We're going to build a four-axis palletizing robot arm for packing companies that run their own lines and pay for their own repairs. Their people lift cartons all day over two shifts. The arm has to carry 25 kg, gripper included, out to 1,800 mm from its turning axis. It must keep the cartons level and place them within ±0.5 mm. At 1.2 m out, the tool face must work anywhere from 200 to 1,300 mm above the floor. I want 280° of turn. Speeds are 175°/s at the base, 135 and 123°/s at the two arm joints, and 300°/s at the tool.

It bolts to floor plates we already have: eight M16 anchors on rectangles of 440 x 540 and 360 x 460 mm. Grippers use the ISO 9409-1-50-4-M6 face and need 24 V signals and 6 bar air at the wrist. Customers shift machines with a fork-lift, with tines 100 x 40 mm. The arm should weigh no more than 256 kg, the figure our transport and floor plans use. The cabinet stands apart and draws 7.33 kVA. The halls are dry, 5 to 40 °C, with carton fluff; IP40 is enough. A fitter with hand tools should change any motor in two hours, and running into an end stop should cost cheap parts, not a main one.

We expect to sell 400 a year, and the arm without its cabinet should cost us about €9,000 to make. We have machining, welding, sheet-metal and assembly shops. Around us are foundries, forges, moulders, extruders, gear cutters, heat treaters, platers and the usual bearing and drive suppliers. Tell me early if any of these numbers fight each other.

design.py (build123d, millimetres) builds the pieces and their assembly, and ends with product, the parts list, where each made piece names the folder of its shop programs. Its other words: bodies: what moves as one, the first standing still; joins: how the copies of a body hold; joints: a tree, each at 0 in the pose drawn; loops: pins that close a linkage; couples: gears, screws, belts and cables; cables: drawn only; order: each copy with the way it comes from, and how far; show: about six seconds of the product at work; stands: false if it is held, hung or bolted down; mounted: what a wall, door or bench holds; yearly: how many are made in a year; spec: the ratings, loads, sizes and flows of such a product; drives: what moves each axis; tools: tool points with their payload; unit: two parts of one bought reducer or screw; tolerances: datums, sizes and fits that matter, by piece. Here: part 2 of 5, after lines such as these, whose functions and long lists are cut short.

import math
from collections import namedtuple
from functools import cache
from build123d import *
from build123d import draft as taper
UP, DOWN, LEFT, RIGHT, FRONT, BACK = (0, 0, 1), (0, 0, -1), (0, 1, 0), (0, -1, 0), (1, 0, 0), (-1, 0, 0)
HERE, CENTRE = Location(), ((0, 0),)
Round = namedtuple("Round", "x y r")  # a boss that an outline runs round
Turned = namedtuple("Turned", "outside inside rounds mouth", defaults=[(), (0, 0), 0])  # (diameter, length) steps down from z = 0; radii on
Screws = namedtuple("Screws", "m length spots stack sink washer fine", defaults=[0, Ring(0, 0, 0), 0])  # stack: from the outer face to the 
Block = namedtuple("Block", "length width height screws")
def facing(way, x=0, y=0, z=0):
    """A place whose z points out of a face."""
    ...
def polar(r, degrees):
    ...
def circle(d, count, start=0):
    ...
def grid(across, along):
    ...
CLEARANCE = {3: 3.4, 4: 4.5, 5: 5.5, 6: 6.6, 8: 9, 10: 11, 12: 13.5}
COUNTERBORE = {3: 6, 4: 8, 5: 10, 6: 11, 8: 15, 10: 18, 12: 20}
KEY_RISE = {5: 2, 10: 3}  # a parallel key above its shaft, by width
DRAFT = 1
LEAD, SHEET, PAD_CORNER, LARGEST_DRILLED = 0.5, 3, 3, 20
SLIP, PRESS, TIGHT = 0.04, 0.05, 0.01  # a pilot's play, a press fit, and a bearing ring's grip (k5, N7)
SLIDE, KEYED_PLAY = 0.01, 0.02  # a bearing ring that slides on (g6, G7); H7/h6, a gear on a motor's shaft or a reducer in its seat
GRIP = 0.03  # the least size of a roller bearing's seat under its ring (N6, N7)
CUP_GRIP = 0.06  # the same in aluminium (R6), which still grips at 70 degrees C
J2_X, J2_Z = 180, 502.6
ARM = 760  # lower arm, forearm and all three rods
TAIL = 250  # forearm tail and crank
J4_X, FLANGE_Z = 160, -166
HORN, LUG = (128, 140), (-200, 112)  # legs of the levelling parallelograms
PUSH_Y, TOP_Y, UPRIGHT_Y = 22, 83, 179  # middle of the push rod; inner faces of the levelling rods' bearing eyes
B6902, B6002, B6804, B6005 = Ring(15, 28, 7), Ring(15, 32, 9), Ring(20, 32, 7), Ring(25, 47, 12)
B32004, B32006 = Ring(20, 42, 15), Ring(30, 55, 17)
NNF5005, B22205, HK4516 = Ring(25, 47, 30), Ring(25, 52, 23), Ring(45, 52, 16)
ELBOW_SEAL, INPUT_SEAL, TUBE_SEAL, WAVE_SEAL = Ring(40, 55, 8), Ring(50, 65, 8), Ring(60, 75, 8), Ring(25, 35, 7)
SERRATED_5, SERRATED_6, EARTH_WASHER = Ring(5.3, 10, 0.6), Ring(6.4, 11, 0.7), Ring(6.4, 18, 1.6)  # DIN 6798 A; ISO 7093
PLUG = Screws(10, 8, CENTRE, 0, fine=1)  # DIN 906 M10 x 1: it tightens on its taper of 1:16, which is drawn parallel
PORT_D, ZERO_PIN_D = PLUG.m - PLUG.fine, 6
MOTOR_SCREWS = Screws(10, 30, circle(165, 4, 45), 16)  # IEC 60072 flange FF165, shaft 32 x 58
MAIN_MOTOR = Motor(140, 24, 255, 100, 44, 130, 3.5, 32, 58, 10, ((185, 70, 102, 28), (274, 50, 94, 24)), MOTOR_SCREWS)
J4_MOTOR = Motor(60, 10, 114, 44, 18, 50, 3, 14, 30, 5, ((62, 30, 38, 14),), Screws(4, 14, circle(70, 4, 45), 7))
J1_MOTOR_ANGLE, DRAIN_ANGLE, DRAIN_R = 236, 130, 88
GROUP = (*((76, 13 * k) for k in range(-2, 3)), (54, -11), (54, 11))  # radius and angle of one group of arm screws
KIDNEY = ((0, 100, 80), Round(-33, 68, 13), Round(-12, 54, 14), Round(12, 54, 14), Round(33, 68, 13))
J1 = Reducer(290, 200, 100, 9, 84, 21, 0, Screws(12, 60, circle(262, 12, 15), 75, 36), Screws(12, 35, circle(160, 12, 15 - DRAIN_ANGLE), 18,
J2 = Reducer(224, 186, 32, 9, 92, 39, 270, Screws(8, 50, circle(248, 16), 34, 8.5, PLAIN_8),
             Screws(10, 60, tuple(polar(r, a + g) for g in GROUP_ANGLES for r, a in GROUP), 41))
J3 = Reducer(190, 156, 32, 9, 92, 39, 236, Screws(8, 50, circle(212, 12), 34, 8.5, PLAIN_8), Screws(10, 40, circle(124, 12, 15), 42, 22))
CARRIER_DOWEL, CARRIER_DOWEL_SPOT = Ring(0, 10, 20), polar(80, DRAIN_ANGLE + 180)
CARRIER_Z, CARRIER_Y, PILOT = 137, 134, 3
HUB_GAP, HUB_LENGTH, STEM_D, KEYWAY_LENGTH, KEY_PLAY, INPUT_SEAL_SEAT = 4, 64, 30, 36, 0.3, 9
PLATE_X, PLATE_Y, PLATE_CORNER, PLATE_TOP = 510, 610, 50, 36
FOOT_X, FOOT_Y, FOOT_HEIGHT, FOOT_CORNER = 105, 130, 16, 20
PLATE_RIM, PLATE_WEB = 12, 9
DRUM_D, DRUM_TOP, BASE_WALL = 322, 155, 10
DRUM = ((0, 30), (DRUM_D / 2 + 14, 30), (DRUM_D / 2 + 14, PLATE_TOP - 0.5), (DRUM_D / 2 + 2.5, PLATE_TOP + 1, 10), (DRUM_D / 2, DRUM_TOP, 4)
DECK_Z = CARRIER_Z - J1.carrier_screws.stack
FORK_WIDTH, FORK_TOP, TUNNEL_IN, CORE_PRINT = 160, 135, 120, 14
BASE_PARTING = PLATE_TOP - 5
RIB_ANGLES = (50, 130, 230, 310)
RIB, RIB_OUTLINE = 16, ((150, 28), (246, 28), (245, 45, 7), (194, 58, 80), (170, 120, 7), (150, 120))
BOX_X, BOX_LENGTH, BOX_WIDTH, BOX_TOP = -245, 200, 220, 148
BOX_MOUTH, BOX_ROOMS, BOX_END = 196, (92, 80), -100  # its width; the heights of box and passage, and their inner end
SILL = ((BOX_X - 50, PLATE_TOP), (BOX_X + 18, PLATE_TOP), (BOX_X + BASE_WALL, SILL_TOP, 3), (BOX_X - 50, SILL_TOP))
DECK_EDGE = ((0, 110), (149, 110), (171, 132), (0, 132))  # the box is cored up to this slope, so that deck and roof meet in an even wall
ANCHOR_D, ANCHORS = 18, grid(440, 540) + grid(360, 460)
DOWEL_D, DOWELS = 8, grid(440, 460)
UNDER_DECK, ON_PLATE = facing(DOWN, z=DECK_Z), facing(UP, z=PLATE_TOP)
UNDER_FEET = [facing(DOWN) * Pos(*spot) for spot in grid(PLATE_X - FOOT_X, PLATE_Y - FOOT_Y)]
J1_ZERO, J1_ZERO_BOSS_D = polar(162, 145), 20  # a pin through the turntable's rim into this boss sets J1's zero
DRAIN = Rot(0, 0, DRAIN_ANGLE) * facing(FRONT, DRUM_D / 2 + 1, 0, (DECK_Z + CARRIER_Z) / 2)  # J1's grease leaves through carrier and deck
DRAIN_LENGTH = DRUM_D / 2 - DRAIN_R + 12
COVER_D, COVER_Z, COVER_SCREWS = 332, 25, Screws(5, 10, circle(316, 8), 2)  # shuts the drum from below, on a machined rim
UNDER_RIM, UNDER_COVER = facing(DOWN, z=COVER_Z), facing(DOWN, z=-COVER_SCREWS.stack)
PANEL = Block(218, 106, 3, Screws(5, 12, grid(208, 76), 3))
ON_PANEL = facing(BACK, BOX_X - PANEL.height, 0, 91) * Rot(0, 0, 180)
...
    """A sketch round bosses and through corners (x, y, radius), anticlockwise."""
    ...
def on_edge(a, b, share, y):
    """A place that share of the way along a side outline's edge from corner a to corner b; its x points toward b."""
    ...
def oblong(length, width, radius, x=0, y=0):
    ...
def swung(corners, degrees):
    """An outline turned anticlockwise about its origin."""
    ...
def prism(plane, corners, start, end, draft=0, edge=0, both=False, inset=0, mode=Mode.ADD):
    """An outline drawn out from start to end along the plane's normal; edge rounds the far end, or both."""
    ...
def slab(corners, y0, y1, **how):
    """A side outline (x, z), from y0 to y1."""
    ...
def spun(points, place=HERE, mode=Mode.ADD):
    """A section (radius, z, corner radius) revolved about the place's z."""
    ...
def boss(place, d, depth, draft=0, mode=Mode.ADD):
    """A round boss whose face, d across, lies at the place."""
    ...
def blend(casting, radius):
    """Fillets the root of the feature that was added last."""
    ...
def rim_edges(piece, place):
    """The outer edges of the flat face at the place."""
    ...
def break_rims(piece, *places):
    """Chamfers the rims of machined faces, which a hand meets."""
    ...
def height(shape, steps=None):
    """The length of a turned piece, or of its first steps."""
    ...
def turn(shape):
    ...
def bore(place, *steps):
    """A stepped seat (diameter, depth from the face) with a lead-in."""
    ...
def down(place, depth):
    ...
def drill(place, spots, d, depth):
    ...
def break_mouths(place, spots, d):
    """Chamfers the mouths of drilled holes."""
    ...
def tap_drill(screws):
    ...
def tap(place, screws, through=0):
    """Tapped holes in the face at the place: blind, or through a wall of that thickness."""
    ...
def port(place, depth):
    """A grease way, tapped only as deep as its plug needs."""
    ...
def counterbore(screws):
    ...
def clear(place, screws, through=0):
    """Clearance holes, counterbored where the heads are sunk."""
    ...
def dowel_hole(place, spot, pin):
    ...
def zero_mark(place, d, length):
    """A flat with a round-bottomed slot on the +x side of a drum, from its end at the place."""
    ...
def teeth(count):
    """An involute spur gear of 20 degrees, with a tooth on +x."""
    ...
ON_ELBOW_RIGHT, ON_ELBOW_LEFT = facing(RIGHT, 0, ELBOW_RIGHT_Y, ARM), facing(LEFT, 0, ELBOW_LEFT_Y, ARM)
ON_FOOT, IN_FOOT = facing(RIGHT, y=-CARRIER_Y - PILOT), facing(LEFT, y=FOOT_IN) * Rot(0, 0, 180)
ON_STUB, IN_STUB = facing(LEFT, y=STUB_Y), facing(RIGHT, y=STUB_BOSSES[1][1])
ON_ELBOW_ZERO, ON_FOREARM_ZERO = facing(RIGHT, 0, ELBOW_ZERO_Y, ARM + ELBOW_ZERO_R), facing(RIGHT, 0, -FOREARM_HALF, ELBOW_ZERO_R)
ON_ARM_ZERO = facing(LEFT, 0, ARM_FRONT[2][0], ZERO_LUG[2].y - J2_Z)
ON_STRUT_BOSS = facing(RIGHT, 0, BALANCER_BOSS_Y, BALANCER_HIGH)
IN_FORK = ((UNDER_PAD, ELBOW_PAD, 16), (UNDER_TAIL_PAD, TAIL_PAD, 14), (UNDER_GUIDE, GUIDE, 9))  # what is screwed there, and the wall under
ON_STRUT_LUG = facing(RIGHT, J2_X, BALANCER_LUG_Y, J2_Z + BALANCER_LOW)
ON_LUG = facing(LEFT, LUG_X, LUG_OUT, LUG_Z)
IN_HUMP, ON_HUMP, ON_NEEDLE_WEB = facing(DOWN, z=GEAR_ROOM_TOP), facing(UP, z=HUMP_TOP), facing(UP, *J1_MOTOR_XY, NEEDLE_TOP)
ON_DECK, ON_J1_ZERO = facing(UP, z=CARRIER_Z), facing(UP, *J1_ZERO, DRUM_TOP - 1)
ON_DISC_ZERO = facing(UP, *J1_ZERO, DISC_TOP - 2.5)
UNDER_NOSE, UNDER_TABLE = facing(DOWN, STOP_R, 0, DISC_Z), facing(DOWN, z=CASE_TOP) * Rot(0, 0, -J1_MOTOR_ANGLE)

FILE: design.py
ON_CRANK, IN_CRANK = facing(LEFT, y=CARRIER_Y + PILOT), facing(RIGHT, y=CRANK_IN)
ON_CRANK_BOSS, IN_CRANK_BOSS = facing(LEFT, -TAIL, CRANK_OUT), facing(RIGHT, -TAIL, CRANK_BOSS_IN)
ON_HUB = [facing(way, y=way[1] * HUB_HALF) for way in (RIGHT, LEFT)]
ON_TAIL = [facing(way, -TAIL, PUSH_Y + way[1] * TAIL_HALF) for way in (RIGHT, LEFT)]
ON_NOSE = [facing(way, ARM, way[1] * NOSE_HALF) for way in (RIGHT, LEFT)]
ON_EARS = [facing(way, y=way[1] * WRIST_BOSS_Y) for way in (RIGHT, LEFT)]
ON_HORN, IN_HORN = facing(LEFT, HORN[0], WRIST_BOSS_Y, HORN[1]), facing(RIGHT, HORN[0], HORN_BOSS_IN, HORN[1])
ON_BELL, IN_BELL = facing(LEFT, y=BELL_HUB_Y), facing(RIGHT, y=BELL_IN)
ON_BELL_FRONT, IN_BELL_FRONT = facing(LEFT, HORN[0], BELL_BOSS_OUT, HORN[1]), facing(RIGHT, HORN[0], BELL_BOSS_IN, HORN[1])
ON_BELL_REAR, IN_BELL_REAR = facing(LEFT, LUG[0], BELL_BOSS_OUT, LUG[1]), facing(RIGHT, LUG[0], BELL_RIB_Y - 1, LUG[1])
ON_J4_SEAT, UNDER_BOWL = facing(UP, J4_X, 0, J4_SEAT_Z) * Rot(0, 0, 180), facing(DOWN, J4_X, 0, COLLAR_Z)
ON_DRUM_RIM, IN_DRUM = facing(DOWN, z=-DRUM_LENGTH), facing(DOWN, z=-DRUM_FLOOR)
UNDER_BRACKET = facing(RIGHT, BRACKET_SPOT[0], -BOWL_R, BRACKET_SPOT[1])
UNDER_J1_STOP = facing(UP, -J1_STOP_R, 0, J1_STOP_Z) * Rot(0, 0, 90)
J1_STOP_FOOT = oblong(J1_STOP.length, J1_STOP.width, J1_STOP_CORNER)
UNDER_J2_STOPS = [facing(RIGHT, J2_X, J2_STOP_Y, J2_Z) * Rot(0, 0, angle)
                  * Plane((J2_STOP_R, side * (BUFFER.height + J2_STOP.length / 2), 0), (0, side, 0), DOWN).location for angle, side in J2_STOP_ANGLES]
ON_NOTCHES = [(place * facing((0, side, 0), y=side * (STOP_LEDGE[1][0] - J2_STOP_R)), -side) for place, (_, side) in zip(UNDER_J2_STOPS, J2_STOP_ANGLES)]
J1_STOP_FACES = [Pos(0, -J1_STOP_R) * Rot(0, 0, -side * J1_STOP_ANGLE)
                 * Plane((-side * J1_BUFFER.height, STOP_R, J1_BUFFER.width / 2), (0, side, 0), (side, 0, 0)).location for side in (1, -1)]
J2_STOP_FACE = Plane((-J2_STOP.length / 2, 0, -J2_STOP.height / 2), UP, BACK).location
PEDESTAL_PLUG = Pos(*J1_MOTOR_XY, 271) * Rot(0, 0, -15) * facing(RIGHT, y=-PEDESTAL_D / 2)
# both earth seats are machined, and masked from the paint like the plate's foot
EARTH_SCREWS = Screws(5, 12, circle(18, 2), 3, 0, SERRATED_5)
EARTH_BAR, EARTH_PAD = Block(30, 12, 3, EARTH_SCREWS), 2
EARTH_PLATE = ((-15, -8, 3), (32, -8, 3), (32, 42, 3), (-3, 42, 3), (-3, 8, 3), (-15, 8, 3))
UNDER_EARTH_BAR = facing(RIGHT, J1_MOTOR_XY[0] + 20, J1_MOTOR_XY[1] - MAIN_MOTOR.frame / 2 - EARTH_PAD, J1_MOTOR_Z - SEAT_PLATE / 2)
BASE_EARTH_SCREW, EARTH_SPOT_D = Screws(6, 12, CENTRE, SERRATED_6.width, 0, EARTH_WASHER), 20
BASE_EARTH = UNDER_DECK * Pos(-110, 0, -EARTH_PAD)  # reached through the connector box
# J1 is filled at the pedestal's plug until grease has risen through the needle bearing and shows here, just under the input seal
LEVEL_PLUG, LEVEL_BOSS_D, LEVEL_PORT = Pos(*J1_MOTOR_XY, 346) * facing(BACK, -MAIN_MOTOR.frame / 2 - 1), 22, 46
UNDER_CLIPS = (on_edge(*RIGHT_CHEEK[6:8], 0.56, -(CHEEK_IN + CHEEK_WEB) / 2) * Rot(0, 0, 180),
               on_edge(*REAR_FRAME[-2:], 0.5, (FRAME_IN + FRAME_OUT) / 2) * Rot(0, 0, -90))
UNDER_WRIST_POST = facing(RIGHT, WRIST_POST_SPOT[0], -BOWL_R, WRIST_POST_SPOT[1]) * Rot(0, 0, -90 - WRIST_CLIP_ANGLE)


def clip_loop(bore_d):
    """The middle of a P-clip's loop; its z lies along the cables."""
    return facing(LEFT, bore_d / 2 + 9, 0, bore_d / 2 + CLIP_WALL)


def harness_loop():
    """Places on the harness from the base's clip to the foot of the tube; their z lies along it."""
    places = [facing(UP, z=LOOP_Z)]
    for r, degrees, plane in LOOP:
        centre = Rot(0, 0, LOOP_ANGLE + plane) * Pos(r, 0)
        places.insert(0, places[0] * centre * Rot(0, -degrees, 0) * centre.inverse())
    return places


ALONG_LOOP = harness_loop()
UNDER_BASE_CLIP = down(ALONG_LOOP[0], HARNESS_GRIP / 2) * Rot(0, 0, LOOP_ANGLE + 90) * facing(DOWN) * clip_loop(HARNESS_D).inverse()


# ---- Castings: the outer body, the room that the cores leave, then the machined piece


def between_feet(rim, margin):
    """The cross between the four feet, a rim short of the plate's edge and a margin off the feet."""
    x, y = PLATE_X / 2 - FOOT_X - margin, PLATE_Y / 2 - FOOT_Y - margin
    quarter = ((PLATE_X / 2 - rim, y), (x, y), (x, PLATE_Y / 2 - rim))
    return [(sx * u, sy * v, FOOT_CORNER) for sx, sy in grid(2, 2) for u, v in quarter[::int(sx * sy)]]


@cache
def fork_tunnels():
    outer, roof = PLATE_Y / 2 - BASE_WALL - 2, FORK_TOP - BASE_WALL
    with BuildPart() as tunnels:
        for side in (-1, 1):
            mouth = oblong(outer - TUNNEL_IN, roof - PLATE_TOP, 8, side * (outer + TUNNEL_IN) / 2, (roof + PLATE_TOP) / 2)
            prism(Plane.YZ, mouth, -FORK_WIDTH / 2 - CORE_PRINT, FORK_WIDTH / 2 + CORE_PRINT)
        spun(DRUM, mode=Mode.SUBTRACT)
    return tunnels.part


@cache
def base_body():
    with BuildPart() as rib:
        slab(RIB_OUTLINE, -RIB / 2, RIB / 2)
        taper(rib.faces().filter_by(Axis.Y), Plane.XY.offset(RIB_OUTLINE[0][1]), DRAFT)
        buried = [*rib.faces().sort_by(Axis.X)[0].edges(), *rib.faces().sort_by(Axis.Z)[0].edges()]
        fillet([e for e in long_edges(rib) if e not in buried], 5)
    with BuildPart() as body:
        prism(Plane.XY, oblong(PLATE_X, PLATE_Y, PLATE_CORNER), BASE_PARTING, 0, DRAFT)
        prism(Plane.XY, oblong(PLATE_X, PLATE_Y, PLATE_CORNER), BASE_PARTING, PLATE_TOP, DRAFT, 4)
        prism(Plane.XY, between_feet(-40, 0), 0, FOOT_HEIGHT, 2 * DRAFT, 5, mode=Mode.SUBTRACT)
        prism(Plane.XY, between_feet(PLATE_RIM, 8), FOOT_HEIGHT, PLATE_TOP - PLATE_WEB, 2 * DRAFT, 5, mode=Mode.SUBTRACT)
        spun(DRUM)
        boss(UNDER_RIM, COVER_D, PLATE_TOP - PLATE_WEB - COVER_Z, 45)
        for angle in RIB_ANGLES:
            add(Rot(0, 0, angle) * rib.part)
            blend(body, 3)
        prism(Plane.XY, oblong(FORK_WIDTH + 3, PLATE_Y - 1, 10), BASE_PARTING, FORK_TOP, DRAFT, 7)
        add(fork_tunnels(), mode=Mode.SUBTRACT)
        fillet(body.edges().filter_by(GeomType.CIRCLE).filter_by_position(Axis.Z, FORK_TOP - 0.1, FORK_TOP + 0.1).filter_by(lambda e: e.radius > DRUM_D / 2), 5)
        prism(Plane.XY, oblong(BOX_LENGTH, BOX_WIDTH + 3, 10, BOX_X + BOX_LENGTH / 2 - 30), PLATE_TOP - 1, BOX_TOP, DRAFT, 7)
        prism(Plane.XY, oblong(60, 2 * BOX_WIDTH, 1, BOX_X - 30), PLATE_TOP, DRUM_TOP, mode=Mode.SUBTRACT)
        prism(Plane.XY, oblong(60, 2 * BOX_WIDTH, 1, -PLATE_X / 2 - 28), PLATE_TOP - 2, DRUM_TOP, mode=Mode.SUBTRACT)
        fillet(body.edges().filter_by(GeomType.CIRCLE).filter_by_position(Axis.Z, BOX_TOP - 0.1, BOX_TOP + 0.1), 2)
        prism(Plane.XY, oblong(J1_STOP.width + 22, J1_STOP.length + 26, 16, -J1_STOP_R), BOX_TOP - 1, J1_STOP_Z + J1_STOP_SUNK, DRAFT)
        boss(ON_J1_ZERO, J1_ZERO_BOSS_D, DRUM_TOP - BOX_TOP, 2 * DRAFT)
        well = DRUM_D / 2 - BASE_WALL
        spun(((0, CARRIER_Z + PILOT), (well - 1, CARRIER_Z + PILOT, 3), (well, DRUM_TOP + 1), (0, DRUM_TOP + 1)), mode=Mode.SUBTRACT)
    return body.part


@cache
def base_room():
    """The inside of the drum and of the connector box"""
    inside = DRUM_D / 2 - BASE_WALL
    box, passage = (oblong(BOX_MOUTH, tall, 6, 0, PLATE_TOP + 2 + tall / 2) for tall in BOX_ROOMS)
    with BuildPart() as room:
        prism(Plane.YZ, box, BOX_X - 40, BOX_END)
        spun(DECK_EDGE, mode=Mode.SUBTRACT)
        prism(Plane.YZ, passage, BOX_X - 40, BOX_END)
        slab(SILL, -BOX_WIDTH / 2, BOX_WIDTH / 2, mode=Mode.SUBTRACT)
        spun(((0, -20), (inside, -20), (inside, DECK_Z, 10), (0, DECK_Z)))
        x, y, z = UNDER_BASE_CLIP.position
        prism(Plane.XY, (Round(x, y, 9), Round(1.2 * x, 1.2 * y, 10)), DECK_Z, z, DRAFT, mode=Mode.SUBTRACT)
    return room.part


def make_base():
    with BuildPart() as base:
        add(base_body())
        add(base_room(), mode=Mode.SUBTRACT)
        bore(facing(UP, z=CARRIER_Z + PILOT), (J1.carrier_d, PILOT))
        bore(ON_DECK, (TUBE_SEAT_D, CARRIER_Z - DECK_Z))
        clear(UNDER_DECK, J1.carrier_screws)
        break_rims(base, *UNDER_FEET)
        for spots, d in ((ANCHORS, ANCHOR_D), (DOWELS, DOWEL_D)):
            drill(ON_PLATE, spots, d, PLATE_TOP)
            for face in (ON_PLATE, facing(DOWN)):
                break_mouths(face, spots, d)
        break_mouths(UNDER_RIM, CENTRE, DRUM_D - 2 * BASE_WALL)
        prism(Plane(UNDER_J1_STOP), J1_STOP_FOOT, 0, J1_STOP_SUNK, inset=-J1_STOP_PLAY, mode=Mode.SUBTRACT)
        chamfer(base.edges(Select.LAST).group_by(Axis.Z)[-1], LEAD)
        tap(UNDER_J1_STOP, J1_STOP.screws, through=24)
        dowel_hole(ON_DECK, CARRIER_DOWEL_SPOT, CARRIER_DOWEL)
        drill(down(ON_J1_ZERO, -1), CENTRE, ZERO_PIN_D, 2 * ZERO_PIN_D)
        drill(ON_DECK, [polar(DRAIN_R, DRAIN_ANGLE)], PORT_D, CARRIER_Z - DRAIN.position.Z)
        port(DRAIN, DRAIN_LENGTH)
        tap(UNDER_RIM, COVER_SCREWS)
        tap(UNDER_BASE_CLIP, CLIP_SCREW)
        tap(down(ON_PANEL, PANEL.height), PANEL.screws)
        drill(down(BASE_EARTH, -EARTH_PAD), CENTRE, EARTH_SPOT_D, EARTH_PAD)
        tap(BASE_EARTH, BASE_EARTH_SCREW)
    return base.part


def cove(place, ring, cheek):
    """The blend from a reducer's ring into the outer face of its cheek."""
    web, rim = CHEEK_WEB - CHEEK_OUT, ring + RING_COVE + 2
    with BuildPart(mode=Mode.PRIVATE) as drawn:
        spun(((ring - 4, 2.5 * web), (rim, 2.5 * web), (rim, web - 0.5, 2), (ring, web + 0.5, RING_COVE), (ring - 1.5, -1), (ring - 4, -1)), place)
        slab(cheek, -CHEEK_OUT, CHEEK_OUT, inset=3.5, mode=Mode.INTERSECT)
    add(drawn.part)


def apron_cove(side, cheek):
    """The blend from the apron's edge into the inner face of a cheek."""
    edge = down(on_edge(*APRON[2:4], 1, 0), 1)
    with BuildPart(mode=Mode.PRIVATE) as drawn:
        prism(Plane(edge), [(x, side * y, *r) for x, y, *r in APRON_COVE][::side], 0, -APRON_COVE_WALL)
        slab(cheek, -CHEEK_OUT, CHEEK_OUT, inset=0.5, mode=Mode.INTERSECT)
    add(drawn.part)


def heel_ledge():
    inner, outer = J3.case_d / 2 + 2, LEFT_RING - RING_LIP / 2
    with BuildPart() as ledge:
        spun(((inner, 0), (outer, 0), (outer, CHEEK_RECESS + 1), (inner, CHEEK_RECESS + 1)), facing(LEFT, y=CHEEK_IN - 1))
        slab(HEEL_ROOT, CRANK_FLANK, CHEEK_OUT, mode=Mode.INTERSECT)
        slab(HEEL_LEDGE, CRANK_FLANK, CHEEK_OUT)
        slab(HEEL_COVE, CHEEK_IN - 1, CHEEK_OUT)
        prism(Plane.YZ, HEEL_LEDGE_FRONT, -LEFT_RING, LEFT_RING, mode=Mode.INTERSECT)
    return ledge.part


@cache
def turntable_body():
    with BuildPart() as body:
        slab(RIGHT_CHEEK, -CHEEK_IN, -CHEEK_WEB, edge=3, both=True)
        dish = Plane((J2_X, -CHEEK_WEB, 0), (*polar(1, -7), 0), (*polar(1, -97), 0))
        prism(dish, [(x - J2_X, z, r) for x, z, r in CHEEK_DISH], 20, 0, edge=5, mode=Mode.SUBTRACT)
        slab(REAR_FRAME, FRAME_IN, FRAME_OUT, edge=3, both=True)
        slab(FRAME_WINDOW, FRAME_IN, FRAME_OUT, mode=Mode.SUBTRACT)
        drill(ON_LEFT_CHEEK, CENTRE, 2 * LEFT_RING - RING_LIP, CHEEK_OUT - FRAME_IN)
        slab(LEFT_CHEEK, CHEEK_IN, CHEEK_WEB, edge=3, both=True)
        cove(ON_RIGHT_CHEEK, RIGHT_RING, RIGHT_CHEEK)
        cove(ON_LEFT_CHEEK, LEFT_RING, LEFT_CHEEK)
        slab(LEFT_WINDOW, CHEEK_IN, CHEEK_OUT, mode=Mode.SUBTRACT)
        for pocket, side in ((RIGHT_POCKET, -1), (LEFT_POCKET, 1)):
            slab(pocket, side * (CHEEK_IN - 1), side * (CHEEK_IN + CHEEK_RECESS - 1), edge=4, mode=Mode.SUBTRACT)
        slab(APRON, -CHEEK_IN - 16, CHEEK_IN + 16)
        apron_cove(-1, RIGHT_CHEEK)
        apron_cove(1, LEFT_CHEEK)
        slab(BALANCER_LUG, -CHEEK_IN - 4, BALANCER_LUG_Y + 2, edge=2, both=True)
        boss(ON_STRUT_LUG, STRUT_PIN.outside[0][0], 10)
        slab(ZERO_LUG, CHEEK_IN + 4, ON_ZERO_LUG.position.Y, edge=2, both=True)
        boss(ON_LUG, LUG_BOSS_D, LUG_OUT - LUG_IN)
        for angle, side in J2_STOP_ANGLES:
            ledge = [(x, side * y, r) for x, y, r in STOP_LEDGE][::side]
            prism(Plane(ON_RIGHT_CHEEK * Rot(0, 0, angle)), ledge, -1, CHEEK_IN + 1 - CHEEK_OUT, edge=2, both=True)
        width = CHEEK_OUT - CHEEK_IN
        for place, ring, reducer in ((ON_RIGHT_CHEEK, RIGHT_RING, J2), (ON_LEFT_CHEEK, LEFT_RING, J3)):
            spun(((0, -width - 1), (ring, -width - 1, 3), (ring - 1, 0), (0, 0)), place)
            hole, recess = reducer.case_d / 2 - 3, ring - RING_LIP
            spun(((0, -width - 8), (recess, -width - 8), (recess, CHEEK_RECESS - width, 2), (hole - 1, CHEEK_RECESS - width), (hole, 1), (0, 1)), place, Mode.SUBTRACT)
        add(Pos(J2_X, 0, J2_Z) * Rot(0, -HEEL_SWING, 0) * heel_ledge())
        spun(((0, DISC_Z), (DISC_D / 2, DISC_Z), (DISC_D / 2, DISC_TOP - 3, 8), (HUMP_D / 2 + 8, DISC_TOP + 2, 6), (HUMP_D / 2, HUMP_TOP), (0, HUMP_TOP)))
        with BuildPart(mode=Mode.PRIVATE) as overhang:
            spun(DISC_COVE, Rot(0, 0, 180))
            prism(Plane.XY, oblong(DISC_D, 2 * CHEEK_WEB - 8, 0, DISC_D / 2), DISC_Z, DISC_TOP, mode=Mode.INTERSECT)
        add(overhang.part)
        prism(Plane.XY, NOSE, DISC_Z, DISC_TOP - 4)
        boss(ON_J1_MOTOR, PEDESTAL_D, J1_MOTOR_Z - GEAR_ROOM_TOP + 6)
        blend(body, 3)
        prism(Plane(ON_J1_MOTOR), oblong(MAIN_MOTOR.frame, MAIN_MOTOR.frame, 10), -SEAT_PLATE, 0, edge=SEAT_EDGE)
        blend(body, 5)
        boss(LEVEL_PLUG, LEVEL_BOSS_D, LEVEL_PORT)
        prism(Plane(UNDER_EARTH_BAR), oblong(EARTH_BAR.length + 2, EARTH_BAR.width + 2, PAD_CORNER), 0, -EARTH_PAD - 1)
        prism(Plane(UNDER_CRANK_BUFFER), oblong(CRANK_BUFFER.length, CRANK_BUFFER.width, PAD_CORNER), GEAR_ROOM_TOP - UNDER_CRANK_BUFFER.position.Z, 0, edge=SEAT_EDGE)
        post = Plane.YZ.offset(UNDER_CRANK_BUFFER.position.X)
        prism(post, oblong(*CRANK_POST_WINDOW), -CRANK_BUFFER.width / 2, CRANK_BUFFER.width / 2, mode=Mode.SUBTRACT)
        for start, angle in DISC_POCKET_ARCS:
            revolve(Plane.XZ.rotated((0, 0, start)) * outline(DISC_POCKET), Axis.Z, angle, mode=Mode.SUBTRACT)
    return body.part

@cache
def turntable_room():
    """The gear room and the way up through the motor's pedestal, with a web for the pinion's bearing"""
    throat, foot, belly, web, mouth = THROAT_D / 2, PINION_WAY_D / 2, PEDESTAL_BORE / 2, NEEDLE_WAY_D / 2 - 3, GEAR_MOUTH_D / 2
    under_web = NEEDLE_TOP - NEEDLE_WEB
    with BuildPart() as room:
        spun(((0, DISC_Z - 30), (mouth, DISC_Z - 30), (mouth, GEAR_FLOOR), (GEAR_ROOM_D / 2, GEAR_FLOOR, 3), (GEAR_ROOM_D / 2, GEAR_ROOM_TOP, 8),
              (33, GEAR_ROOM_TOP, 3), (33, HUMP_TOP + 10), (0, HUMP_TOP + 10)))
        spun(((0, GEAR_FLOOR), (foot, GEAR_FLOOR, 2), (foot, DISC_TOP - 2, 3), (belly, DISC_TOP + 3, 3), (belly, under_web, 2), (web, under_web), (web, NEEDLE_TOP),
              (belly, NEEDLE_TOP, 5), (belly, J1_MOTOR_Z - 28, 5), (throat, J1_MOTOR_Z - 20, 3), (throat, J1_MOTOR_Z + 20), (0, J1_MOTOR_Z + 20)), Pos(*J1_MOTOR_XY))
    return room.part


def motor_seat(place):
    """Spigot, seal seat and screws of a large motor."""
    bore(place, (MAIN_MOTOR.spigot_d, HUB_GAP))
    bore(down(place, HUB_GAP), (INPUT_SEAL.d, INPUT_SEAL_SEAT))
    tap(place, MOTOR_SCREWS, through=SEAT_PLATE)


def notch_outline(side, corner=0):
    return oblong(J2_STOP.length + 12, J2_STOP.height, corner, -6, side * J2_STOP.height / 2)


def make_turntable():
    with BuildPart() as table:
        add(turntable_body())
        add(turntable_room(), mode=Mode.SUBTRACT)
        break_rims(table, ON_RIGHT_CHEEK, ON_LEFT_CHEEK, ON_STRUT_LUG, ON_LUG)
        chamfer(rim_edges(table, UNDER_NOSE).sort_by(SortBy.LENGTH)[:-1], LEAD)  # round the nose
        chamfer(rim_edges(table, UNDER_NOSE).sort_by(SortBy.LENGTH)[-1], LEAD)  # round the disc
        bore(facing(DOWN, z=DISC_Z), (J1.case_d, CASE_TOP - DISC_Z))
        tap(UNDER_TABLE, J1.case_screws)
        bore(IN_HUMP, (TUBE_SEAL.d, TUBE_SEAL.width))
        motor_seat(ON_J1_MOTOR)
        break_mouths(facing(DOWN, *J1_MOTOR_XY, J1_MOTOR_Z - SEAT_PLATE), MOTOR_SCREWS.spots, MOTOR_SCREWS.m)
        bore(ON_NEEDLE_WEB, (HK4516.d - GRIP, HK4516.width), (NEEDLE_WAY_D, NEEDLE_WEB))
        for place, reducer in ((ON_RIGHT_CHEEK, J2), (ON_LEFT_CHEEK, J3)):
            bore(place, (reducer.case_d, CHEEK_OUT - CHEEK_IN))
            drill(place, reducer.case_screws.spots, tap_drill(reducer.case_screws), CHEEK_OUT - CHEEK_IN + 1)
            tap(place, reducer.case_screws)
        bore(ON_STRUT_LUG, (STUD_D, 30))
        tap(ON_STRUT_LUG, STRUT_FLANGE_SCREWS)
        bore(ON_LUG, (STUD_D, LUG_OUT - LUG_IN))
        drill(ON_ZERO_LUG, CENTRE, ZERO_PIN_D, ZERO_LUG_WIDTH)
        drill(facing(UP, z=DISC_TOP), [J1_ZERO], ZERO_PIN_D, DISC_TOP - DISC_Z)
        for place in (ON_ZERO_LUG, ON_DISC_ZERO):
            break_mouths(place, CENTRE, ZERO_PIN_D)
        for seat, (place, side) in zip(UNDER_J2_STOPS, ON_NOTCHES):
            prism(Plane(place), notch_outline(side), 0, -NOTCH_DEPTH, mode=Mode.SUBTRACT)
            relief = [(J2_STOP.length / 2, side * NOTCH_RELIEF / 2)]
            drill(place, relief, NOTCH_RELIEF, NOTCH_DEPTH)
            break_mouths(place, relief, NOTCH_RELIEF)
            prism(Plane(place), notch_outline(side, 1), 0, -LEAD, 45, inset=-LEAD, mode=Mode.SUBTRACT)
            tap(seat, J2_STOP.screws, through=CHEEK_OUT + J2_STOP_Y)
        tap(UNDER_CRANK_BUFFER, CRANK_BUFFER.screws)
        bore(UNDER_NOSE, (PEG_SOCKET_D, PEG_SOCKET))
        clear(ON_PEG_SCREW, PEG_SCREW)
        clear(ON_BLANKING_SCREW, BLANKING_SCREW)
        break_mouths(ON_BLANKING_SCREW, CENTRE, counterbore(BLANKING_SCREW))
        tap(ON_BLANKING_SCREW, BLANKING_SCREW, through=CHEEK_WEB - CHEEK_IN - CHEEK_RECESS + 1)
        port(PEDESTAL_PLUG, PORT_WALL)
        port(LEVEL_PLUG, LEVEL_PORT)
        tap(ON_HUMP, HARNESS_CAP_SCREWS)
        for place in UNDER_CLIPS:
            tap(place, CLIP_SCREW)
        tap(UNDER_EARTH_BAR, EARTH_SCREWS)
    return table.part


@cache
def adapter_body(reducer, length):
    disc = ADAPTER_DISC - length
    with BuildPart() as body:
        prism(Plane.XY, oblong(MAIN_MOTOR.frame, MAIN_MOTOR.frame, 10), -SEAT_PLATE, 0, DRAFT)
        spun(((0, -length), (reducer.flange_d / 2, -length), (reducer.flange_d / 2, disc), (NECK_D / 2, disc, 6), (NECK_D / 2, -SEAT_PLATE, 5), (60, -SEAT_PLATE), (60, 0), (0, 0)))
        for angle in range(30, 360, 120):
            prism(Plane.XY.rotated((0, 0, angle)), oblong(26, NECK_RIB, 4, NECK_D / 2), -SEAT_PLATE, disc)
            blend(body, 2)
    return body.part


@cache
def adapter_room(length):
    with BuildPart() as room:
        spun(((0, -length - 30), (NECK_BORE / 2, -length - 30), (NECK_BORE / 2, -26, 5), (THROAT_D / 2, -20, 2), (THROAT_D / 2, 25), (0, 25)))
    return room.part


def adapter_plugs(reducer, length):
    return [Pos(*polar(reducer.case_d / 2 - PLUG_INSET, angle), ADAPTER_DISC - length) for angle in PLUG_ANGLES[reducer]]


def adapter(reducer, length):
    disc, back = down(HERE, length - ADAPTER_DISC), facing(DOWN, z=-length)
    with BuildPart() as piece:
        add(adapter_body(reducer, length))
        add(adapter_room(length), mode=Mode.SUBTRACT)
        break_rims(piece, HERE, disc, back)
        motor_seat(HERE)
        bore(back, (reducer.case_d, ADAPTER_RECESS))
        clear(disc, reducer.case_screws)
        break_mouths(disc, reducer.case_screws.spots, counterbore(reducer.case_screws))
        for place in adapter_plugs(reducer, length):
            port(place, ADAPTER_DISC)
    return piece.part


def make_j2_adapter():
    return adapter(J2, J2_ADAPTER)


def make_j3_adapter():
    return adapter(J3, J3_ADAPTER)


def long_edges(link):
    """Where a link's flanks meet its front and back."""
    flanks = [e for f in link.faces() if abs(f.normal_at().Y) > 0.1 for e in f.edges()]
    return [e for f in link.faces() if abs(f.normal_at().Y) < 0.1 for e in f.edges() if e in flanks]


def sculpted(side, parting, plane, profile, edge):
    """A link drawn both ways from its parting with draft, trimmed to a second view, its long edges rounded."""
    with BuildPart(mode=Mode.PRIVATE) as link:
        for reach in (-140, 140):
            slab(side, parting, reach, draft=DRAFT)
        prism(plane, profile, -200, 200, mode=Mode.INTERSECT)
        fillet(long_edges(link), edge)
    add(link.part)


@cache
def lower_arm_body():
    with BuildPart() as body:
        sculpted(ARM_SIDE, ARM_PARTING, Plane.YZ, ARM_FRONT, 6)
        with BuildPart(mode=Mode.PRIVATE) as waste:
            slab(oblong(300, 260, 5, 0, -10), FOOT_LEFT - 1, 100)
            slab(LEFT_EAR, FOOT_LEFT - 1, 100, draft=2 * DRAFT, mode=Mode.SUBTRACT)
        add(waste.part, mode=Mode.SUBTRACT)
        boss(ON_FOOT, FOOT_BOSS_D, 26, 2 * DRAFT)
        with BuildPart(mode=Mode.PRIVATE) as lug:
            slab(ARM_STOP, FOOT_IN + 8, ARM_STOP_Y, draft=DRAFT, edge=2)
            boss(facing(LEFT, y=-CARRIER_Y - 1), J2.case_d + 8, 20, 2 * DRAFT, Mode.SUBTRACT)
        add(lug.part)
        boss(ON_STUB, STUB_BOSSES[1][0], 4, 20)
        boss(ON_ELBOW_RIGHT, ELBOW_BOSS_D, 22, DRAFT)
        boss(ON_ELBOW_LEFT, ELBOW_BOSS_D, 10, DRAFT)
        r = BALANCER_BOSS_D / 2
        spun(((0, -34), (r + 3, -34), (r, -2), (r - 2, 0), (0, 0)), ON_STRUT_BOSS)
        blend(body, 3)
        slab(ELBOW_ZERO_LUG, 2 - EAR_IN, ELBOW_ZERO_Y, draft=2 * DRAFT, edge=2)
    return body.part


@cache
def lower_arm_room():
    """Both forks, the hollow between them and its diamond windows."""
    with BuildPart() as room:
        prism(Plane.YZ, FORK_GAP, -90, 130)
        slab(FORK_CUT, -100, 100, mode=Mode.INTERSECT)
        with BuildPart(mode=Mode.PRIVATE) as roots:
            for root in EAR_ROOTS:
                prism(Plane.YZ, root, -90, 130)
            slab(EAR_ROOT_SIDE, -100, 100, mode=Mode.INTERSECT)
        add(roots.part, mode=Mode.SUBTRACT)
        slab(TAIL_ROOM, 0, TAIL_ROOM_Y, edge=TAIL_ROOM_COVE)
        slab(TAIL_RUN_OUT, 0, ELBOW_LEFT_Y)
        prism(Plane.YZ, FOOT_GAP, -140, 140)
        boss(IN_FOOT, FOOT_SEAT_D, 2, 45, Mode.SUBTRACT)
        (wide, step), (narrow, face) = STUB_BOSSES
        spun(((0, face - FOOT_LEFT), (wide / 2 + 2, face - FOOT_LEFT), (wide / 2, face - step, 6), (narrow / 2 + 1, face - step, 3), (narrow / 2, 0, 2), (0, 0)), IN_STUB, Mode.SUBTRACT)
        slab(ARM_HOLLOW, *ARM_HOLLOW_Y, edge=6, both=True)
        boss(facing(UP, *ARM_CABLE_HOLE, CROTCH + 35), CABLE_HOLE_D, 45)
        boss(down(UNDER_GUIDE, -1), GUIDE_WAY_D, 24, -5)
        for k in range(4):
            slab([(DIAMOND_X + x, DIAMOND_Z + k * DIAMOND_PITCH + z, r) for x, z, r in DIAMOND], -88, 72)
    return room.part


def make_lower_arm():
    with BuildPart() as arm:
        add(lower_arm_body())
        add(lower_arm_room(), mode=Mode.SUBTRACT)
        break_rims(arm, ON_FOOT, ON_STUB, ON_ELBOW_RIGHT, ON_ELBOW_LEFT)
        bore(ON_FOOT, (J2.carrier_d, PILOT))
        clear(ON_FOOT, J2.carrier_screws)
        port(IN_FOOT, CARRIER_Y + FOOT_IN)
        bore(ON_STUB, (PIN_D, STUB_SCREWS.stack))
        drill(ON_STUB, STUB_SCREWS.spots, STUB_HOLE_D, STUB_SCREWS.stack)
        for place, screws in ((ON_ELBOW_RIGHT, ELBOW_SCREWS), (ON_ELBOW_LEFT, BELL_PIN_SCREWS)):
            bore(place, (ELBOW_PIN_D, 50))
            tap(place, screws)
        bore(ON_STRUT_BOSS, (STUD_D, STRUT_SOCKET))
        tap(ON_STRUT_BOSS, STRUT_FLANGE_SCREWS)
        for place, size, thick in IN_FORK:
            tap(place, size.screws, through=thick)
        drill(ON_ELBOW_ZERO, CENTRE, ZERO_PIN_D, -ELBOW_ZERO_Y - EAR_IN)
        drill(ON_ARM_ZERO, CENTRE, ZERO_PIN_D, 2 * ZERO_PIN_D)
    return arm.part


@cache
def forearm_body():
    with BuildPart() as body:
        sculpted(FOREARM_SIDE, PUSH_Y, Plane.XY, FOREARM_PLAN, 5)
        for hub, tail, nose in zip(ON_HUB, ON_TAIL, ON_NOSE):
            boss(hub, HUB_D, 26, 4)
            boss(tail, TAIL_BOSS_D, 7, 2 * DRAFT)
            boss(nose, NOSE_BOSS_D, 6, 2 * DRAFT)
        slab(oblong(*(size + 2 * WINDOW_RIM for size in WINDOW), 4, *WINDOW_AT), 1 - FOREARM_HALF, -FOREARM_HALF - 2, draft=20)
        blend(body, 2)
        for place in ON_USER_PADS:
            x, _, z = place.position
            for side in (-1, 1):
                slab(oblong(USER_PAD.length, USER_PAD.height, 3, x, z - USER_PAD.height / 2), PUSH_Y, side * USER_PAD.width / 2, draft=DRAFT)
    return body.part


@cache
def forearm_room():
    """The hollow, the push rod's slot and the cable openings."""
    with BuildPart() as room:
        slab(FOREARM_SIDE, -80, 80, inset=FOREARM_WALL + 1)
        prism(Plane.XY, FOREARM_PLAN, -150, 150, inset=FOREARM_WALL, mode=Mode.INTERSECT)
        fillet(long_edges(room), 4)
        slab(oblong(HOLLOW_X[1] - HOLLOW_X[0], 300, 1, sum(HOLLOW_X) / 2), -80, 80, mode=Mode.INTERSECT)
        drill(ON_HUB[0], CENTRE, SLEEVE_D, 2 * HUB_HALF)
        slab(oblong(40, 30, 1, 0, -35), -80, 80, mode=Mode.SUBTRACT)
        slab(oblong(*BELLY_ANVIL), -80, 80, mode=Mode.SUBTRACT)
        for place in ON_USER_PADS:
            prism(Plane(place.position, LEFT, FRONT), USER_PAD_FEED, -USER_PAD.length / 2, USER_PAD.length / 2, mode=Mode.SUBTRACT)
        slab(TAIL_SLOT_SIDE, PUSH_Y - TAIL_SLOT / 2, PUSH_Y + TAIL_SLOT / 2, edge=4, both=True)
        slab(oblong(*WINDOW, 2, *WINDOW_AT), 0, -FOREARM_HALF - 25)
        boss(facing(UP, *BELLY_HOLE), BELLY_HOLE_D, 70)
    return room.part


def make_forearm():
    with BuildPart() as arm:
        add(forearm_body())
        add(forearm_room(), mode=Mode.SUBTRACT)
        for hub, tail, nose in zip(ON_HUB, ON_TAIL, ON_NOSE):
            bore(hub, (B32006.d - CUP_GRIP, HUB_SEAT), (HUB_BORE, HUB_HALF))
            bore(nose, (B32004.d - CUP_GRIP, NOSE_SEAT), (NOSE_BORE, NOSE_HALF))
            bore(tail, (PUSH_PIN_D, TAIL_HALF))
            tap(tail, TAIL_SCREWS)
        for place in ON_USER_PADS:
            tap(place, USER_PAD.screws, through=USER_PAD_WALL)
        drill(ON_FOREARM_ZERO, CENTRE, ZERO_PIN_D, FOREARM_WALL)
    return arm.part


@cache
def wrist_body():
    axis = Pos(J4_X, 0, 0)
    with BuildPart() as back:
        spun(((BOWL_IN, HORN_FOOT), (BOWL_R, HORN_FOOT), (BOWL_R, HORN[1]), (BOWL_IN, HORN[1])), axis * Rot(0, 0, 180))
        slab(HORN_SWEEP, 0, BOWL_R + 5, mode=Mode.INTERSECT)
    with BuildPart() as body:
        slab(HORN_SIDE, BOWL_IN, BOWL_R)
        slab(RIGHT_EAR, -BOWL_IN, -BOWL_R)
        outer = [e for face in body.faces().filter_by(Axis.Y) if abs(face.center().Y) > BOWL_R - 1 for e in face.edges()]
        fillet([e for e in outer if e.center().X < J4_X - 1], BOWL_EDGE)
        add(back.part)
        slab(HORN_WINDOW, BOWL_IN, BOWL_R, mode=Mode.SUBTRACT)
        fillet([e for face in body.faces().filter_by(Axis.Y) for rim in face.inner_wires() for e in rim.edges()], BOWL_EDGE)
        slab(WRIST_FLOOR, -BOWL_IN, BOWL_IN)
        spun(((0, COLLAR_Z), (COLLAR_D / 2, COLLAR_Z), (COLLAR_D / 2, BOWL_BOTTOM, 2.5), (BOWL_R, BOWL_BOTTOM, BOWL_EDGE), (BOWL_R, BOWL_TOP, BOWL_EDGE),
              (BOWL_IN, BOWL_TOP), (BOWL_IN, HORN_FOOT), (BOWL_IN - 1, J4_SEAT_Z + 3, 3), (0, J4_SEAT_Z + 3)), axis * Rot(0, 0, 180))
        for ear in ON_EARS:
            boss(ear, WRIST_BOSS_D, WRIST_BOSS_Y - BOWL_R + 1, 8)
            blend(body, 3)
        boss(ON_HORN, HORN_BOSS_D - 4, WRIST_BOSS_Y - BOWL_R + 1, 20)
        blend(body, 4)
        boss(IN_HORN, HORN_BOSS_D - 2, BOWL_IN - HORN_BOSS_IN + 1, 8)
        blend(body, 2)
        slab(HORN_LUG, BOWL_IN + 4, HORN_LUG_Y)
    return body.part


def make_wrist_housing():
    with BuildPart() as wrist:
        add(wrist_body())
        break_rims(wrist, *ON_EARS, ON_HORN, IN_HORN, UNDER_BOWL)
        drill(down(ON_J4_SEAT, -4), CENTRE, J4_SEAT_D, 4)
        bore(ON_J4_SEAT, (J4_BORE, J4_SEAT_Z - COLLAR_Z))
        tap(ON_J4_SEAT, PLATE_SCREWS)
        zero_mark(UNDER_BOWL, COLLAR_D, ZERO_LENGTHS[0])
        bore(UNDER_BOWL, (WAVE_PILOT_D, PILOT + 1))
        tap(UNDER_BOWL, WAVE_SCREWS)
        for ear in ON_EARS:
            bore(ear, (PIN_D, WRIST_BOSS_Y - BOWL_IN))
            tap(ear, WRIST_SCREWS)
        bore(ON_HORN, (STUD_D, WRIST_BOSS_Y - HORN_BOSS_IN))
        tap(UNDER_HORN_BUFFER, HORN_BUFFER.screws)
        tap(UNDER_BRACKET, BRACKET.screws)
        tap(UNDER_WRIST_POST, CLIP_SCREW)
        tap(WRIST_PLUG, PLUG)
        drill(WRIST_PLUG, [WRIST_PORT_SPOT], WRIST_PORT_D, BOWL_R)
    return wrist.part


def barrel(near, far, d, parting):
    """A boss between two faces, drafted both ways from the parting."""
    length, split = abs(near.position.Y - far.position.Y), abs(near.position.Y - parting)
    swell = max(split, length - split) * math.tan(math.radians(DRAFT))
    spun(((0, -length), (d / 2, -length), (d / 2 + swell, -split), (d / 2, 0), (0, 0)), near)


@cache
def crank_body():
    with BuildPart() as body:
        sculpted(CRANK_SIDE, CRANK_PARTING, Plane.XY, CRANK_PLAN, 4)
        for flank in (HEEL_EAR_IN, CRANK_FLANK):
            slab(swung(HEEL_EAR, HEEL_SWING - HEEL_SLOPE), CRANK_PARTING, flank, draft=DRAFT, edge=2)
        slab(swung(HEEL, HEEL_SWING - HEEL_SLOPE), CRANK_FLANK, HEEL_Y, draft=DRAFT, edge=1)
        barrel(ON_CRANK, IN_CRANK, CRANK_D, CRANK_PARTING)
        barrel(ON_CRANK_BOSS, IN_CRANK_BOSS, CRANK_BOSS_D, CRANK_PARTING)
    return body.part


def make_crank():
    with BuildPart() as crank:
        add(crank_body())
        break_rims(crank, ON_CRANK, IN_CRANK, ON_CRANK_BOSS, IN_CRANK_BOSS)
        bore(ON_CRANK, (J3.carrier_d, PILOT))
        drill(IN_CRANK, CENTRE, STUB_ROOM_D, STUB_ROOM)
        bore(down(IN_CRANK, STUB_ROOM), (B22205.d + SLIDE, STUB_SEAT), (CRANK_BORE, CARRIER_Y - CRANK_IN))
        clear(IN_CRANK, J3.carrier_screws)
        bore(ON_CRANK_BOSS, (PUSH_PIN_D, CRANK_OUT - CRANK_BOSS_IN))
        tap(ON_CRANK_BOSS, CRANK_PIN_SCREWS)
        tap(UNDER_HEEL_BUFFER, HEEL_BUFFER.screws)
    return crank.part


@cache
def bell_crank_body():
    with BuildPart() as body:
        for face in (BELL_RIB_Y, BELL_WEB_IN + BELL_WEB):
            slab(BELL_SIDE, BELL_PARTING, face, draft=2 * DRAFT, edge=2)
            slab(BELL_WINDOW, BELL_PARTING, face, draft=-2 * DRAFT, mode=Mode.SUBTRACT)
        prism(Plane.XY, BELL_RIB_PLAN, -100, 200, mode=Mode.INTERSECT)
        barrel(ON_BELL, IN_BELL, BELL_HUB_D, BELL_PARTING)
        fillet(body.edges(Select.NEW).sort_by(Axis.Y)[-1], 4)
        barrel(ON_BELL_FRONT, IN_BELL_FRONT, BELL_BOSS_D, BELL_PARTING)
        barrel(ON_BELL_REAR, IN_BELL_REAR, BELL_BOSS_D, BELL_PARTING)
    return body.part


def make_bell_crank():
    with BuildPart() as bell:
        add(bell_crank_body())
        break_rims(bell, ON_BELL, ON_BELL_FRONT, ON_BELL_REAR, IN_BELL, IN_BELL_FRONT, IN_BELL_REAR)
        bore(IN_BELL, (B6005.d - TIGHT, B6005.width), (BELL_BORE, BELL_JOURNAL))
        bore(ON_BELL, (B6005.d - TIGHT, BELL_SEAT))
        tap(ON_BELL, BELL_CAP_SCREWS)
        for place in (ON_BELL_FRONT, ON_BELL_REAR):
            bore(place, (STUD_D, BELL_BOSS_OUT - IN_BELL_REAR.position.Y))
        for place in (IN_BELL_FRONT, IN_BELL_REAR):
            break_mouths(place, CENTRE, STUD_D)
        tap(ON_BELL_FRONT, EYE_CAP_SCREWS)
        tap(ON_BELL_REAR, REAR_STUD_SCREWS)
    return bell.part


# ---- Turned pieces


def far_end(shape):
    return facing(DOWN, z=-height(shape))

def turned(shape, cleared=(), tapped=()):
    """A turned piece with its screw holes, each given as (face, screws)."""
    with BuildPart() as piece:
        turn(shape)
        for place, screws in cleared:
            clear(place, screws)
        for place, screws in tapped:
            tap(place, screws)
    return piece.part


def make_bell_crank_pin():
    return turned(BELL_PIN, [(down(HERE, height(BELL_PIN, 2)), BELL_PIN_SCREWS)], [(HERE, END_10), (far_end(BELL_PIN), ELBOW_DRAW)])


def make_elbow_sleeve():
    return turned(ELBOW_SLEEVE)


def make_elbow_cap():
    with BuildPart() as cap:
        turn(ELBOW_CAP)
        clear(HERE, ELBOW_SCREWS)
        tap(HERE, ELBOW_JACKS, through=ELBOW_SCREWS.stack)
    return cap.part


def make_tail_pin():
    return turned(TAIL_PIN, [(HERE, TAIL_SCREWS)], [(far_end(TAIL_PIN), TAIL_DRAW)])


def make_tail_sleeve():
    return turned(TAIL_SLEEVE)


def make_tail_cap():
    return turned(TAIL_CAP, [(HERE, TAIL_SCREWS)])


def wrist_flange(shape):
    turn(shape)
    clear(HERE, WRIST_SCREWS)
    tap(HERE, WRIST_JACKS, through=WRIST_SCREWS.stack)
    drill(HERE, CENTRE, CENTRE_HOLE, CENTRE_HOLE)


def make_wrist_pin():
    with BuildPart() as pin:
        wrist_flange(WRIST_PIN)
        tap(far_end(WRIST_PIN), WRIST_DRAW)
    return pin.part


def make_wrist_sleeve():
    return turned(WRIST_SLEEVE)


def make_wrist_cap():
    with BuildPart() as cap:
        wrist_flange(WRIST_CAP)
    return cap.part


def make_crank_pin():
    return turned(CRANK_PIN, [(HERE, CRANK_PIN_SCREWS)], [(far_end(CRANK_PIN), END_10)])


def make_front_pin():
    return turned(FRONT_PIN, [(HERE, EYE_CAP_SCREWS)], [(far_end(FRONT_PIN), FRONT_PLATE_SCREWS)])


def make_eye_spacer():
    return turned(EYE_SPACER)


def make_upright_spacer():
    return turned(UPRIGHT_SPACER)


def make_front_spacer():
    return turned(FRONT_SPACER)


def make_bell_spacer():
    return turned(BELL_SPACER)


def make_motor_plate():
    with BuildPart() as plate:
        turn(MOTOR_PLATE)
        clear(HERE, PLATE_SCREWS)
        tap(HERE, J4_MOTOR.screws, through=PLATE_SCREWS.stack)
    return plate.part


def make_stub_shaft():
    with BuildPart() as stub:
        turn(STUB_SHAFT)
        tap(down(HERE, height(STUB_SHAFT, 2)), STUB_SCREWS, through=STUB_FLANGE)
    return stub.part


def stud(shape, end_screws):
    return turned(shape, tapped=[(HERE, end_screws), (far_end(shape), STUD_SCREWS)])


def make_short_stud():
    return stud(SHORT_STUD, LUG_PLATE_SCREWS)


def make_horn_stud():
    return stud(HORN_STUD, END_6)


def make_rear_stud():
    return turned(REAR_STUD, [(down(HERE, height(REAR_STUD, 2)), REAR_STUD_SCREWS)], [(HERE, END_6)])


def make_strut_pin():
    return turned(STRUT_PIN, [(HERE, STRUT_FLANGE_SCREWS)])


def make_strut_stud():
    return turned(STRUT_STUD, [(down(HERE, height(STRUT_STUD, 2)), STRUT_FLANGE_SCREWS)], [(HERE, STRUT_CAP_SCREWS)])


def make_strut_cap():
    return turned(STRUT_CAP, [(HERE, STRUT_CAP_SCREWS)])


def make_bell_crank_cap():
    return turned(BELL_CAP, [(HERE, BELL_CAP_SCREWS)])


def make_eye_cap():
    return turned(EYE_CAP, [(HERE, EYE_CAP_SCREWS)])


def make_upright_cap():
    return turned(UPRIGHT_CAP, [(HERE, UPRIGHT_CAP_SCREWS)])


def make_dust_ring():
    return turned(DUST_RING)


def make_cable_tube():
    return turned(CABLE_TUBE)


def make_tube_liner():
    return turned(TUBE_LINER)


def make_harness_cap():
    return turned(HARNESS_CAP, [(HERE, HARNESS_CAP_SCREWS)])


ROD_SOCKET, STUD_EYE_SOCKET = facing(FRONT, EYE_D / 2, 0, ROD_AT - EYE_WIDTH), facing(FRONT, STUD_EYE_D / 2, 0, -STUD_EYE_WIDTH / 2)


def capped_eye(shape, screws):
    with BuildPart() as eye:
        turn(shape)
        drill(ROD_SOCKET, CENTRE, ROD_SOCKET_D, EYE_D / 2 - ROD_SEAT)
        drill(ROD_SOCKET, CENTRE, VENT_D, EYE_D / 2)
        tap(HERE, screws)
    return eye.part


def make_rod_eye():
    return capped_eye(ROD_EYE, EYE_CAP_SCREWS)


def make_upright_eye():
    return capped_eye(UPRIGHT_EYE, UPRIGHT_CAP_SCREWS)


def make_stud_eye():
    with BuildPart() as eye:
        turn(STUD_EYE)
        drill(STUD_EYE_SOCKET, CENTRE, ROD_SOCKET_D, STUD_EYE_D / 2 - ROD_SEAT)
    return eye.part


def make_push_rod_eye():
    r, root = PUSH_ROD_D / 2, PUSH_NECK - PUSH_ROD_SEAT - PUSH_SPIGOT
    with BuildPart() as eye:
        prism(Plane.XY, PUSH_EYE_SIDE, 0, -PUSH_EYE_WIDTH)
        spun(((0, root), (r, root), (r, -PUSH_SPIGOT - PUSH_BEVEL), (r - PUSH_BEVEL, -PUSH_SPIGOT), (PUSH_SPIGOT_D / 2, -PUSH_SPIGOT),
              (PUSH_SPIGOT_D / 2, -LEAD), (PUSH_SPIGOT_D / 2 - LEAD, 0), (0, 0)), ON_PUSH_SPIGOT)
        bore(HERE, (NNF5005.d - GRIP, PUSH_EYE_WIDTH - PUSH_EYE_LIP), (NNF5005.d - 2 * PUSH_EYE_LIP, PUSH_EYE_WIDTH))
        drill(ON_PUSH_SPIGOT, CENTRE, VENT_D, PUSH_ROD_SEAT)
    return eye.part


def tube(d, seat):
    with BuildPart() as piece:
        with BuildSketch(Plane.YZ.offset(seat)):
            Circle(d / 2)
            Circle(d / 2 - ROD_WALL, mode=Mode.SUBTRACT)
        extrude(amount=ARM - 2 * seat)
    return piece.part


def make_levelling_rod():
    return tube(ROD_D, ROD_SEAT)


def make_push_rod():
    return tube(PUSH_ROD_D, PUSH_ROD_SEAT)


def make_tool_flange():
    with BuildPart() as flange:
        turn(TOOL_FLANGE)
        clear(HERE, FLANGE_SCREWS)
        tap(HERE, TOOL_SCREWS, through=DRUM_FLOOR)
        drill(HERE, [TOOL_PIN_SPOT], TOOL_PIN_D, DRUM_FLOOR)
        dowel_hole(IN_DRUM, FLANGE_DOWEL_SPOT, FLANGE_DOWEL)
        zero_mark(ON_DRUM_RIM, TOOL_FLANGE.outside[1][0], ZERO_LENGTHS[1])
    return flange.part


def key_reach(motor):
    return motor.shaft_d / 2 + KEY_RISE[motor.key]


def keyway(motor, top, bottom, play=KEY_PLAY, mode=Mode.SUBTRACT):
    """A parallel key to DIN 6885 on +x, or its way."""
    reach = key_reach(motor) + play
    prism(Plane.XY, [(reach / 2 + x, y) for x, y in grid(reach, motor.key)], top, bottom, mode=mode)


def input_shaft(length, tip_d, *journals):
    socket, stem = MAIN_MOTOR.shaft - HUB_GAP, length - HUB_LENGTH - FACE_WIDTH - sum(size for _, size in journals)
    return Turned(((INPUT_SEAL.bore, HUB_LENGTH), *journals, (STEM_D, stem), (tip_d, FACE_WIDTH)),
                  ((MAIN_MOTOR.shaft_d, socket), (CLEARANCE[SHAFT_SCREW.m], SHAFT_WEB), (COUNTERBORE[SHAFT_SCREW.m], length - socket - SHAFT_WEB)))


# the needle bearing runs on the pinion itself, as near to the teeth as the hob's run-out allows
PINION = input_shaft(J1_MOTOR_Z - HUB_GAP - GEAR_Z, MODULE * (PINION_TEETH + 2), (HK4516.bore, HK4516.width + 4))


def cut_teeth(count, top):
    with BuildSketch(mode=Mode.PRIVATE) as gaps:
        Circle(MODULE * (count / 2 + 2))
        add(teeth(count), mode=Mode.SUBTRACT)
    extrude(Pos(0, 0, top) * gaps.sketch, FACE_WIDTH, DOWN, mode=Mode.SUBTRACT)


def make_j1_pinion():
    with BuildPart() as pinion:
        turn(PINION)
        keyway(MAIN_MOTOR, 0, -KEYWAY_LENGTH)
        cut_teeth(PINION_TEETH, -height(PINION, 3))
    return pinion.part


def make_centre_gear():
    with BuildPart() as gear:
        turn(GEAR)
        clear(down(HERE, GEAR.inside[0][1]), GEAR_SCREWS)
        cut_teeth(GEAR_TEETH, 0)
    return gear.part


def make_stop_peg():
    return turned(PEG, tapped=[(far_end(PEG), PEG_SCREW)])


# ---- Milled blocks and sheet; the face that the screw heads lie on is z = 0, except on the socket bracket and the battery board


def make_j1_stop():
    slope = math.radians(J1_STOP_ANGLE)
    flank = [((J1_STOP_R + y) * math.tan(slope) - J1_BUFFER.height / math.cos(slope), y) for y in (-J1_STOP.width / 2, J1_STOP.width / 2)]
    with BuildPart() as stop:
        prism(Plane.XY, J1_STOP_FOOT, 0, -J1_STOP.height)
        prism(Plane.XY, [(side * x, y) for side in (1, -1) for x, y in flank[::side]], 0, J1_BUFFER.width)
        clear(HERE, J1_STOP.screws)
        for place in J1_STOP_FACES:
            tap(place, J1_BUFFER.screws)
    return stop.part


def make_j2_stop():
    with BuildPart() as stop:
        Box(J2_STOP.length, J2_STOP.width, J2_STOP.height, align=(Align.CENTER, Align.CENTER, Align.MAX))
        clear(HERE, J2_STOP.screws)
        tap(J2_STOP_FACE, BUFFER.screws)
    return stop.part


def pad(size):
    with BuildPart() as piece:
        prism(Plane.XY, oblong(size.length, size.width, PAD_CORNER), 0, -size.height)
        clear(HERE, size.screws)
    return piece.part


def make_buffer():
    return pad(BUFFER)


def make_j1_buffer():
    return pad(J1_BUFFER)


def make_crank_buffer():
    return pad(CRANK_BUFFER)


def make_elbow_buffer():
    return pad(ELBOW_PAD)


def make_horn_buffer():
    return pad(HORN_BUFFER)


def make_tail_buffer():
    return pad(TAIL_PAD)


def make_heel_buffer():
    return pad(HEEL_BUFFER)


def make_cable_guide():
    with BuildPart() as guide:
        add(pad(GUIDE))
        drill(HERE, CENTRE, GUIDE_BORE, GUIDE.height)
        fillet(guide.edges(Select.LAST).filter_by(GeomType.CIRCLE), GUIDE_ROUND)
    return guide.part


def make_earth_plate():
    with BuildPart() as plate:
        prism(Plane.XY, EARTH_PLATE, 0, -EARTH_BAR.height)
        clear(HERE, EARTH_SCREWS)
    return plate.part


def round_plate(d, thickness, screws):
    with BuildPart() as plate:
        boss(HERE, d, thickness)
        clear(HERE, screws)
    return plate.part


def make_base_cover():
    with BuildPart() as cover:
        add(round_plate(COVER_D, COVER_SCREWS.stack, COVER_SCREWS))
        break_rims(cover, HERE, UNDER_COVER)
    return cover.part


def make_connector_plate():
    with BuildPart() as plate:
        add(pad(PANEL))
        drill(HERE, [RECEPTACLE_SPOT], RECEPTACLE_HOLE, PANEL.height)
        drill(HERE, [AIR_SPOT], AIR_HOLE, PANEL.height)
        prism(Plane.XY, oblong(*BULKHEAD_HOLE, *BULKHEAD_SPOT), 0, -PANEL.height, mode=Mode.SUBTRACT)
        tap(Pos(*RECEPTACLE_SPOT), RECEPTACLE.screws, through=PANEL.height)
        tap(Pos(*BULKHEAD_SPOT), BULKHEAD.screws, through=PANEL.height)
        tap(Pos(*BOARD_SPOT), BOARD.screws, through=PANEL.height)
    return plate.part


def make_load_plate():
    with BuildPart() as plate:
        prism(Plane.XY, KIDNEY, 0, -SHEET)
        drill(HERE, J2.carrier_screws.spots[:len(GROUP)], CLEARANCE[J2.carrier_screws.m], SHEET)
    return plate.part


def make_stud_plate():
    return round_plate(STUD_PLATE_D, STUD_PLATE, STUD_SCREWS)


def make_front_plate():
    return round_plate(FRONT_PLATE_D, SHEET, FRONT_PLATE_SCREWS)


def make_lug_plate():
    return round_plate(LUG_PLATE_D, LUG_PLATE, LUG_PLATE_SCREWS)


def make_socket_bracket():
    t, back = BRACKET.height, -BRACKET.length / 2
    with BuildPart() as bracket:
        slab(((back, 0, 2 * t), (-back, 0), (-back, t), (back + t, t, t), (back + t, BRACKET_LEG), (back, BRACKET_LEG)), -BRACKET.width / 2, BRACKET.width / 2)
        clear(Pos(0, 0, t), BRACKET.screws)
        drill(ON_BRACKET_LEG, CENTRE, TOOL_SOCKET_HOLE, t)
        drill(ON_BRACKET_LEG, [AIR_OUTLET_SPOT], AIR_HOLE, t)
    return bracket.part


def make_battery_board():
    with BuildPart() as board:
        Box(BOARD.length, BOARD.width, BOARD.height, align=(Align.CENTER, Align.CENTER, Align.MIN))
        drill(Pos(0, 0, BOARD.height), BOARD.screws.spots, BOARD_HOLE_D, BOARD.height)
        drill(Pos(0, 0, BOARD.height), HOLDER_PEGS, HOLDER_PEG_D, BOARD.height)
    return board.part
